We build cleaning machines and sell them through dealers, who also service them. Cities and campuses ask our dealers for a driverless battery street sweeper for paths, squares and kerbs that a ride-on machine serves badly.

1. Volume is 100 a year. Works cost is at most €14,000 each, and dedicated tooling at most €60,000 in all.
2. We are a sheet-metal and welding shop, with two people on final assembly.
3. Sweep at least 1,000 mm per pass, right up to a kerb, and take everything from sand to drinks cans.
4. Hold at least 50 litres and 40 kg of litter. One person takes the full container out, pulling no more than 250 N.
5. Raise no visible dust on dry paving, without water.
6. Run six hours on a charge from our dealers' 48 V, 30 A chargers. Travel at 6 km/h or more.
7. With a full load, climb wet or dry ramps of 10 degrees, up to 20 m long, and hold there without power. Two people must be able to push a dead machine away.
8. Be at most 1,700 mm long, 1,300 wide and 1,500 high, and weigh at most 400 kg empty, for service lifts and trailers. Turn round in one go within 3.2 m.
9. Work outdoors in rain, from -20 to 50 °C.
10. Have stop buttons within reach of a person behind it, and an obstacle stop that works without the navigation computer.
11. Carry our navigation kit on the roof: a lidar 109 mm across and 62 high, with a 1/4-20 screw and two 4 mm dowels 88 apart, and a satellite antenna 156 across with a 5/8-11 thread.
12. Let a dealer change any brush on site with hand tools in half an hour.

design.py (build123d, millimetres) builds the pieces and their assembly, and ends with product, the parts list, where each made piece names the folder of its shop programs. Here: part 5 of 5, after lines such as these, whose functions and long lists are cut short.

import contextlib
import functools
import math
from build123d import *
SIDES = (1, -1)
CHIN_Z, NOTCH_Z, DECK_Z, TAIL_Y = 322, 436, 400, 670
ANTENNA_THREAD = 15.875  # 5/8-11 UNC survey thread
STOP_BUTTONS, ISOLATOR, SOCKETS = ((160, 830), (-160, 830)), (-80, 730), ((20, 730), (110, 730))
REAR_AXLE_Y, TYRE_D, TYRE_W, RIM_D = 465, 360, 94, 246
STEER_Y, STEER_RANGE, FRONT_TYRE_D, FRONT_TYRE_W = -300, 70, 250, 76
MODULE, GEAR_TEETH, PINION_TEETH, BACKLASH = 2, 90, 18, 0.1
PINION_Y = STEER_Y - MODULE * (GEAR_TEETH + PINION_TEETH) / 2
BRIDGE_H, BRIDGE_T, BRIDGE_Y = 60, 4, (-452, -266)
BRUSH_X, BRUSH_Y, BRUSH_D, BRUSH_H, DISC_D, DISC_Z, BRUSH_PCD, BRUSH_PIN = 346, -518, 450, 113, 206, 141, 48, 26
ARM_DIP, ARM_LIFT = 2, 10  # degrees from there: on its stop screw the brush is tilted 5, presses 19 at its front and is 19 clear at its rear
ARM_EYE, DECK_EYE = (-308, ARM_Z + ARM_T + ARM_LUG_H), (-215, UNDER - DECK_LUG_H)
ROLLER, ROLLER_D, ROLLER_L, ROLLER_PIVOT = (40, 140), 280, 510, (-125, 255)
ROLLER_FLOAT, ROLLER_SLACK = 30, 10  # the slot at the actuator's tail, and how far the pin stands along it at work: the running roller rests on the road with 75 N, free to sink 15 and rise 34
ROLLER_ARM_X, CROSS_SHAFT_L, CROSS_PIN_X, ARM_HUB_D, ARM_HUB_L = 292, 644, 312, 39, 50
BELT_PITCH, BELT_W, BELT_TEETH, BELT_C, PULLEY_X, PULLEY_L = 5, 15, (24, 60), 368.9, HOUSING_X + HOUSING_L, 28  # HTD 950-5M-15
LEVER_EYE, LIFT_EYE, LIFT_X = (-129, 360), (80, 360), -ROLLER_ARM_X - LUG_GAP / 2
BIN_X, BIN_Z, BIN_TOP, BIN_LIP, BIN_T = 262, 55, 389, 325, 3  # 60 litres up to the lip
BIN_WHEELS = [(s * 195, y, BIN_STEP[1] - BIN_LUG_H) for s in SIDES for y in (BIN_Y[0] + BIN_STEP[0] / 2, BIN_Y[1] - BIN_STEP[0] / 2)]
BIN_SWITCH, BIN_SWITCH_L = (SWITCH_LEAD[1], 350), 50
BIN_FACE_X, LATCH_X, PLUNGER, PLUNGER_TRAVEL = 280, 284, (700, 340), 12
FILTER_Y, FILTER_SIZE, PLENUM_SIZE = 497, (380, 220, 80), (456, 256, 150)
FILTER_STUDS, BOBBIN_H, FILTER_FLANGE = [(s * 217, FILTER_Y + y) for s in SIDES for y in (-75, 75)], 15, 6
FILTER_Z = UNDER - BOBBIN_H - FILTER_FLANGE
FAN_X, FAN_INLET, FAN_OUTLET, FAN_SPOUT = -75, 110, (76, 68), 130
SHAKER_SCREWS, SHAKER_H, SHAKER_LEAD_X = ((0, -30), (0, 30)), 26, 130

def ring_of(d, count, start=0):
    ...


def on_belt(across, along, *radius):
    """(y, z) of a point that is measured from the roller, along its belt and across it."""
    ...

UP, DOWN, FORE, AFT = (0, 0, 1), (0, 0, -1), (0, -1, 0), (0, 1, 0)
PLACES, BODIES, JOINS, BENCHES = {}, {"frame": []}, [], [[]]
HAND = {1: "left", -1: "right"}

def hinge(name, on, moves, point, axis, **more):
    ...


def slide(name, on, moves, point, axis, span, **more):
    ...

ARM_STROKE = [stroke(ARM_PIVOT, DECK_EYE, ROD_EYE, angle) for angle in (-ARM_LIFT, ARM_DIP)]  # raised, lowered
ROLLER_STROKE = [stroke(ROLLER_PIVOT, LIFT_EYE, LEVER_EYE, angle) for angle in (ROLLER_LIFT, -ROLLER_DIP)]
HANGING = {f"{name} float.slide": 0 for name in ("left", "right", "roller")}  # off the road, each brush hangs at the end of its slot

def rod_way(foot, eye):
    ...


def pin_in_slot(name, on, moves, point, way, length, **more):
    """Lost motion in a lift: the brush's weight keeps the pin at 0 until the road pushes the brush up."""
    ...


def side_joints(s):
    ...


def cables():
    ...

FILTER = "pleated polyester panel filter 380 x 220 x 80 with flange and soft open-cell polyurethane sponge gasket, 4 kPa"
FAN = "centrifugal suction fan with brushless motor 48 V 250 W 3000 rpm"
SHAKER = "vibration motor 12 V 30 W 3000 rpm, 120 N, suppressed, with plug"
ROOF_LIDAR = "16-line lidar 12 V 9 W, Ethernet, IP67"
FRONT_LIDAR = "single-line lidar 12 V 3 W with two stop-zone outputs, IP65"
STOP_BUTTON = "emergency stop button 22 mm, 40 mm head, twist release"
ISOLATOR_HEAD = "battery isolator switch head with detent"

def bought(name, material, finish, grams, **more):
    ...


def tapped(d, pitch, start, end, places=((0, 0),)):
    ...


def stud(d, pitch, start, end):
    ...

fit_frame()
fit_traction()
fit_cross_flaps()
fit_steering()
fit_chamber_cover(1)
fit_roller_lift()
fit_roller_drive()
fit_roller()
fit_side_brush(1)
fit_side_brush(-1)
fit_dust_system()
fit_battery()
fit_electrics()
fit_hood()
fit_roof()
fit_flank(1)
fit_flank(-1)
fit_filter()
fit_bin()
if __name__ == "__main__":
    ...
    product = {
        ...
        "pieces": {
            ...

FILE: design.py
            "Filter": bought(FILTER, "polyester in a steel frame", "#d9d6c8 plastic", 1900, threads=tapped(4, 0.7, FILTER_SIZE[2], FILTER_SIZE[2] - 7, SHAKER_SCREWS)),
            "Filter gasket": bought(FILTER, "foam", "black rubber", 25),
            "Filter mount": bought("rubber vibration mount 15 x 15, 40 Shore A, two M5 studs", "rubber NR", "black rubber", 9, threads=stud(5, 0.8, 0, 5) + stud(5, 0.8, -BOBBIN_H, -BOBBIN_H - 15)),
            "Shaker motor": bought(SHAKER, "aluminium and steel", "#1b1c1e paint", 420),
            "Shaker rotor": bought(SHAKER, "steel", "steel", 168),
            "Fan housing": bought(FAN, "aluminium and steel", "grey paint", 3800),
            "Fan impeller": bought(FAN, "aluminium", "aluminium", 450),
            "Battery": bought("LiFePO4 battery pack 48 V 100 Ah with BMS protection and thermistor", "cells in a steel case", "#2b4a78 paint", 45000),
            "Traction driver": bought("two-channel brushless motor controller 48 V 2 x 40 A, CAN, with brake outputs", "aluminium", "aluminium", 800),
            "Motor driver": bought("brushless motor driver 48 V 30 A, CAN", "aluminium", "#1b1c1e paint", 500),
            "Brush driver": bought("two-channel DC motor driver 48 V 10 A, CAN, current sensing", "aluminium", "#1b1c1e paint", 400),
            "Lift driver": bought("four-channel DC motor driver 48 V in, 12 V 6 A out, CAN", "aluminium", "#1b1c1e paint", 350),
            "Converter": bought("isolated DC-DC converter 48 V to 12 V 15 A, fused", "aluminium", "aluminium", 550),
            "Main contactor": bought("DC contactor 48 V 150 A, 12 V coil, with precharge and mirror contact", "PBT", "black plastic", 480),
            "Fuse box": bought("fuse box 58 V with minus bar, six ways", "PBT", "black plastic", 320),
            "Main fuse": bought("main fuse 80 V 100 A in its holder", "PBT", "#8a1d1d plastic", 160),
            "Safety relay": bought("two-channel safety relay 12 V, three inputs", "PBT", "#d9b91c plastic", 220),
            "Junction box": bought("passive junction box with keyed M8 sockets, IP67", "PBT", "black plastic", 150),
            "Bin switch": bought("inductive safety switch M18 x 1, 12 V, two channels, 8 mm on all metals, IP67", "stainless steel", "stainless steel", 50, threads=stud(18, 1, 0.5, BIN_SWITCH_L - 12)),
            "Switch nut": bought("thin hexagon nut M18 x 1", "stainless steel", "stainless steel", 8, threads=tapped(18, 1, 0, 4)),
            "Computer": bought("fanless navigation computer 12 V 40 W with IMU, satellite receiver, modem and switched output", "aluminium", "dark grey paint", 1100),
            "Steering encoder": bought("absolute magnetic angle encoder 12 V, sealed", "PBT", "black plastic", 45),
            "Encoder magnet": bought("diametric magnet 12 x 3", "NdFeB", "steel", 3),
            "Roof lidar": bought(ROOF_LIDAR, "aluminium", "aluminium", 300, threads=tapped(6.35, 1.27, 0, 9)),
            "Roof lidar window": bought(ROOF_LIDAR, "PC", "#1c6f9e plastic", 420),
            "Roof lidar cap": bought(ROOF_LIDAR, "aluminium", "#8c8478 paint", 120),
            "Front lidar": bought(FRONT_LIDAR, "aluminium", "dark grey paint", 80, threads=tapped(4, 0.7, 0, 9, ring_of(36, 2))),
            "Front lidar window": bought(FRONT_LIDAR, "PC", "#10305e plastic", 40),
            "Front lidar cap": bought(FRONT_LIDAR, "aluminium", "grey paint", 15),
            "Satellite antenna": bought("GNSS survey antenna, 5/8-11 mount", "ASA", "#ecebe4 plastic", 420, threads=tapped(ANTENNA_THREAD, 2.309, 0, 20)),
            "Heading antenna": bought("GNSS patch antenna, adhesive mount", "ASA", "black plastic", 35),
            "Ultrasonic sensor": bought("push-in ultrasonic range sensor 12 V, RS-485, keyed M12 socket, IP67", "PBT", "#e9e9e6 plastic", 12),
            "Camera": bought("wide-angle camera 12 V, keyed M12 socket, IP67", "aluminium", "#1b1c1e paint", 35),
            "Lamp panel": bought("flexible LED light sheet 12 V 10 W", "PET", "white plastic", 70),
            "Emergency stop collar": bought(STOP_BUTTON, "PA6", "#e0c020 plastic", 14, threads=stud(22, 1.5, -0.5, -14)),
            "Emergency stop button": bought(STOP_BUTTON, "PA6", "red plastic", 14),
            "Emergency stop contacts": bought("emergency stop contact block 2 NC, 10 A", "PA6", "grey plastic", 32, threads=tapped(22, 1.5, 0, -12)),
            "Isolator collar": bought(ISOLATOR_HEAD, "PA6", "black plastic", 25, threads=stud(22, 1.5, -0.5, -14)),
            "Isolator knob": bought(ISOLATOR_HEAD, "PA6", "red plastic", 18),
            "Isolator contacts": bought("battery isolator switch contact block 48 V 100 A", "PA6", "black plastic", 90, threads=tapped(22, 1.5, 0, -12)),
            "Charging socket": bought("charging socket 58 V 30 A with cap, IP68", "PA6", "black plastic", 25, threads=stud(22, 1.5, -0.5, -14)),
            "Data socket": bought("RJ45 panel socket with cap, IP68", "PA6", "black plastic", 20, threads=stud(22, 1.5, -0.5, -14)),
            "Release handle": bought("keyed T-handle 22 mm with pull cable, stays out when pulled, sealed", "steel", "#1b1c1e paint", 250, threads=stud(22, 1.5, -0.5, -14)),
            "Warning buzzer": bought("buzzer with flashing lamp 22 mm, 12 V 0.5 W, IP65", "PC", "#e08a1c plastic", 20, threads=stud(22, 1.5, -0.5, -14)),
            "Panel nut": bought("thin hexagon nut M22 x 1.5", "PA6", "black plastic", 2, threads=tapped(22, 1.5, 0, 5)),
        },
        "bodies": BODIES,
        "joins": JOINS,
        "joints": [
            *side_joints(1), *side_joints(-1),
            hinge("steering", "frame", "fork", (0, STEER_Y, 357), UP, range=[-STEER_RANGE, STEER_RANGE]),
            hinge("steering pinion", "frame", "pinion", (0, PINION_Y, DECK_Z + BRIDGE_H), UP),
            hinge("front wheel", "fork", "front wheel", (0, STEER_Y, FRONT_TYRE_D / 2), (1, 0, 0)),
            hinge("roller arms", "frame", "roller arms", (0, *ROLLER_PIVOT), (1, 0, 0)),
            pin_in_slot("roller float", "frame", "roller actuator", (LIFT_X, *LIFT_EYE), FORE, ROLLER_FLOAT, after={"roller lift": -ROLLER_SLACK}),
            slide("roller lift", "roller actuator", "roller rod", (LIFT_X, *LEVER_EYE), rod_way(LIFT_EYE, LEVER_EYE), sorted(ROLLER_STROKE), after={"roller float.slide": 0}),
            hinge("roller", "roller arms", "roller", (0, *ROLLER), (-1, 0, 0)),  # it turns against the wheels
            hinge("roller rotor", "roller arms", "roller rotor", (ROLLER_ARM_X - 20, *on_belt(0, BELT_C)), (-1, 0, 0)),
            hinge("fan", "frame", "fan", (FAN_X, FILTER_Y, 640), UP),
            hinge("shaker", "frame", "shaker", (0, FILTER_Y, FILTER_Z + FILTER_SIZE[2] + SHAKER_H), (1, 0, 0)),
            hinge("isolator", "frame", "isolator knob", (ISOLATOR[0], TAIL_Y + 5, ISOLATOR[1]), AFT, range=[0, 90], holds_by=["Isolator collar-1", "Isolator knob-1"]),
            slide("bin", "frame", "bin", (0, REAR_AXLE_Y, BIN_Z), AFT, [0, 480], comes_out=True, after={"left plunger": PLUNGER_TRAVEL, "right plunger": PLUNGER_TRAVEL}),
            *(hinge(f"bin wheel {k}", "bin", f"bin wheel {k}", wheel, (1, 0, 0)) for k, wheel in enumerate(BIN_WHEELS, 1)),
        ],
        "stops": [
            {"joint": "bin", "at": 0, "between": ["Bin side-1", "Bin rail-1"]},
            *({"joint": f"{HAND[s]} arm", "at": -ARM_DIP, "between": [f"Side arm-{n}", f"Stop screw-{n}"]} for n, s in enumerate(SIDES, 1)),
        ],
        "loops": [
            *({"between": [f"{HAND[s]} actuator", "frame"], "at": [s * BRUSH_X, *DECK_EYE], "axis": [1, 0, 0]} for s in SIDES),
            {"between": ["roller rod", "roller arms"], "at": [LIFT_X, *LEVER_EYE], "axis": [1, 0, 0]},
        ],
        "couples": [
            *({"follows": f"{HAND[s]} motor shaft", "drive": f"{HAND[s]} wheel", "between": [f"Drive sprocket-{n}", f"Wheel sprocket-{n}"], "belt": f"Chain-{n}"} for n, s in enumerate(SIDES, 1)),
            {"follows": "steering pinion", "drive": "steering", "ratio": -GEAR_TEETH / PINION_TEETH, "between": ["Steering pinion-1", "Steering gear-1"]},
            {"follows": "roller rotor", "drive": "roller", "between": ["Motor pulley-1", "Roller pulley-1"], "belt": "Roller belt-1"},
        ],
        "drives": [
            # Each wheel has a brake of its own, of 840 N; while one is released by hand, its contact, on the encoder's lead, blocks the traction driver
            *({"joint": f"{HAND[s]} wheel", "by": [f"Wheel motor-{n}", f"Wheel motor shaft-{n}"], "rated": 35, "peak": 100, "speed": 590, "brake": True} for n, s in enumerate(SIDES, 1)),
            {"joint": "steering", "by": ["Steering motor-1", "Steering motor shaft-1"], "rated": 55, "peak": 110, "speed": 60},
            *({"joint": f"{HAND[s]} brush", "by": [f"Brush motor-{n}", f"Brush motor shaft-{n}"], "rated": 6, "peak": 14, "speed": 720} for n, s in enumerate(SIDES, 1)),
            # The actuators have no brake: their lead screws lock themselves
            *({"joint": f"{name} lift", "by": [f"{piece}-{n}", f"{piece} rod-{n}"], "rated": 750, "peak": 750, "speed": 12, "brake": True}
              for name, piece, n in (("roller", "Roller actuator", 1), ("left", "Actuator", 1), ("right", "Actuator", 2))),
            {"joint": "roller", "by": ["Roller motor-1", "Roller motor shaft-1"], "rated": 7.5, "peak": 12, "speed": 3600},
            {"joint": "fan", "by": ["Fan housing-1", "Fan impeller-1"], "rated": 0.75, "peak": 1.5, "speed": 18000},
            {"joint": "shaker", "by": ["Shaker motor-1", "Shaker rotor-1"], "rated": 0.08, "peak": 0.2, "speed": 18000},
        ],
        "rolls": {"along": list(FORE), "wheels": [["left wheel", "Rear tyre-1"], ["right wheel", "Rear tyre-2"], ["front wheel", "Front tyre-1"]]},
        "tools": [{"on": "Bin tray-1", "at": [0, REAR_AXLE_Y - 30, BIN_Z + BIN_T], "payload_kg": 40}],  # the litter, which lies all over the bin's floor
        "carries": [{"on": ["Bin tray-1"], "newtons": 400}],
        # 48 V rail: battery (100 Ah, 100 A peak), main fuse, isolator, two contactors in series, fuse box; the charging socket goes to the pack's charge plug.
        #   Fuse box to: traction driver (two wheel motors, each 9 A, 25 A peak, with its encoder and brake); roller driver (11 A); fan driver (6 A);
        #   steering driver (5 A, motor encoder and the fork's absolute encoder); brush driver (2 x 2.5 A); lift driver (three actuators and the shaker, 12 V, 3 A each).
        # 12 V rail: converter (15 A), fed from ahead of the contactors and from the fuse box's minus bar. It supplies computer, controller board and safety relay, and from the relay's supply terminals the front lidar.
        #   Computer to: roof lidar, front lidar (data only), camera, both antennas, warning buzzer, data socket. Controller board to: CAN of the drivers and the pack, ultrasonic bus (nose, flanks, tail), lamp.
        #   The leads of the hood's camera, lamp and ultrasonic sensors unplug at the junction box, behind the right door.
        # Stop circuit, two channels into the safety relay: both buttons in series, the bin switch, and the front lidar's stop zone, which needs no computer.
        #   The relay lies between the board's contactor output and both coils, and reads both mirror contacts. Any of its inputs drops both contactors:
        #   all drives lose their supply and the spring brakes close, while the computer stays on.
        "cables": cables(),
        "order": BENCHES[0],
        "show": [
            {"move": {"left lift": ARM_STROKE[0], "right lift": ARM_STROKE[0], "roller lift": ROLLER_STROKE[0], **HANGING, "steering": 45}, "seconds": 1},
            {"move": {"steering": -45}, "seconds": 1},
            {"move": {"left lift": 0, "right lift": 0, "roller lift": 0, **HANGING, "steering": 0}, "seconds": 1},
            {"move": {"roll": 900, "left brush": 1800, "right brush": 1800, "roller": 3600, "fan": 7200}, "seconds": 3, "steady": True},
            {"move": {"shaker": 1800}, "seconds": 0.5, "steady": True},
        ],
        "spec": {"grams": 300000, "volts": 48, "watts": 750, "run_hours": 6, "use": "vehicle, outdoor", "celsius": [-20, 50]},
    }
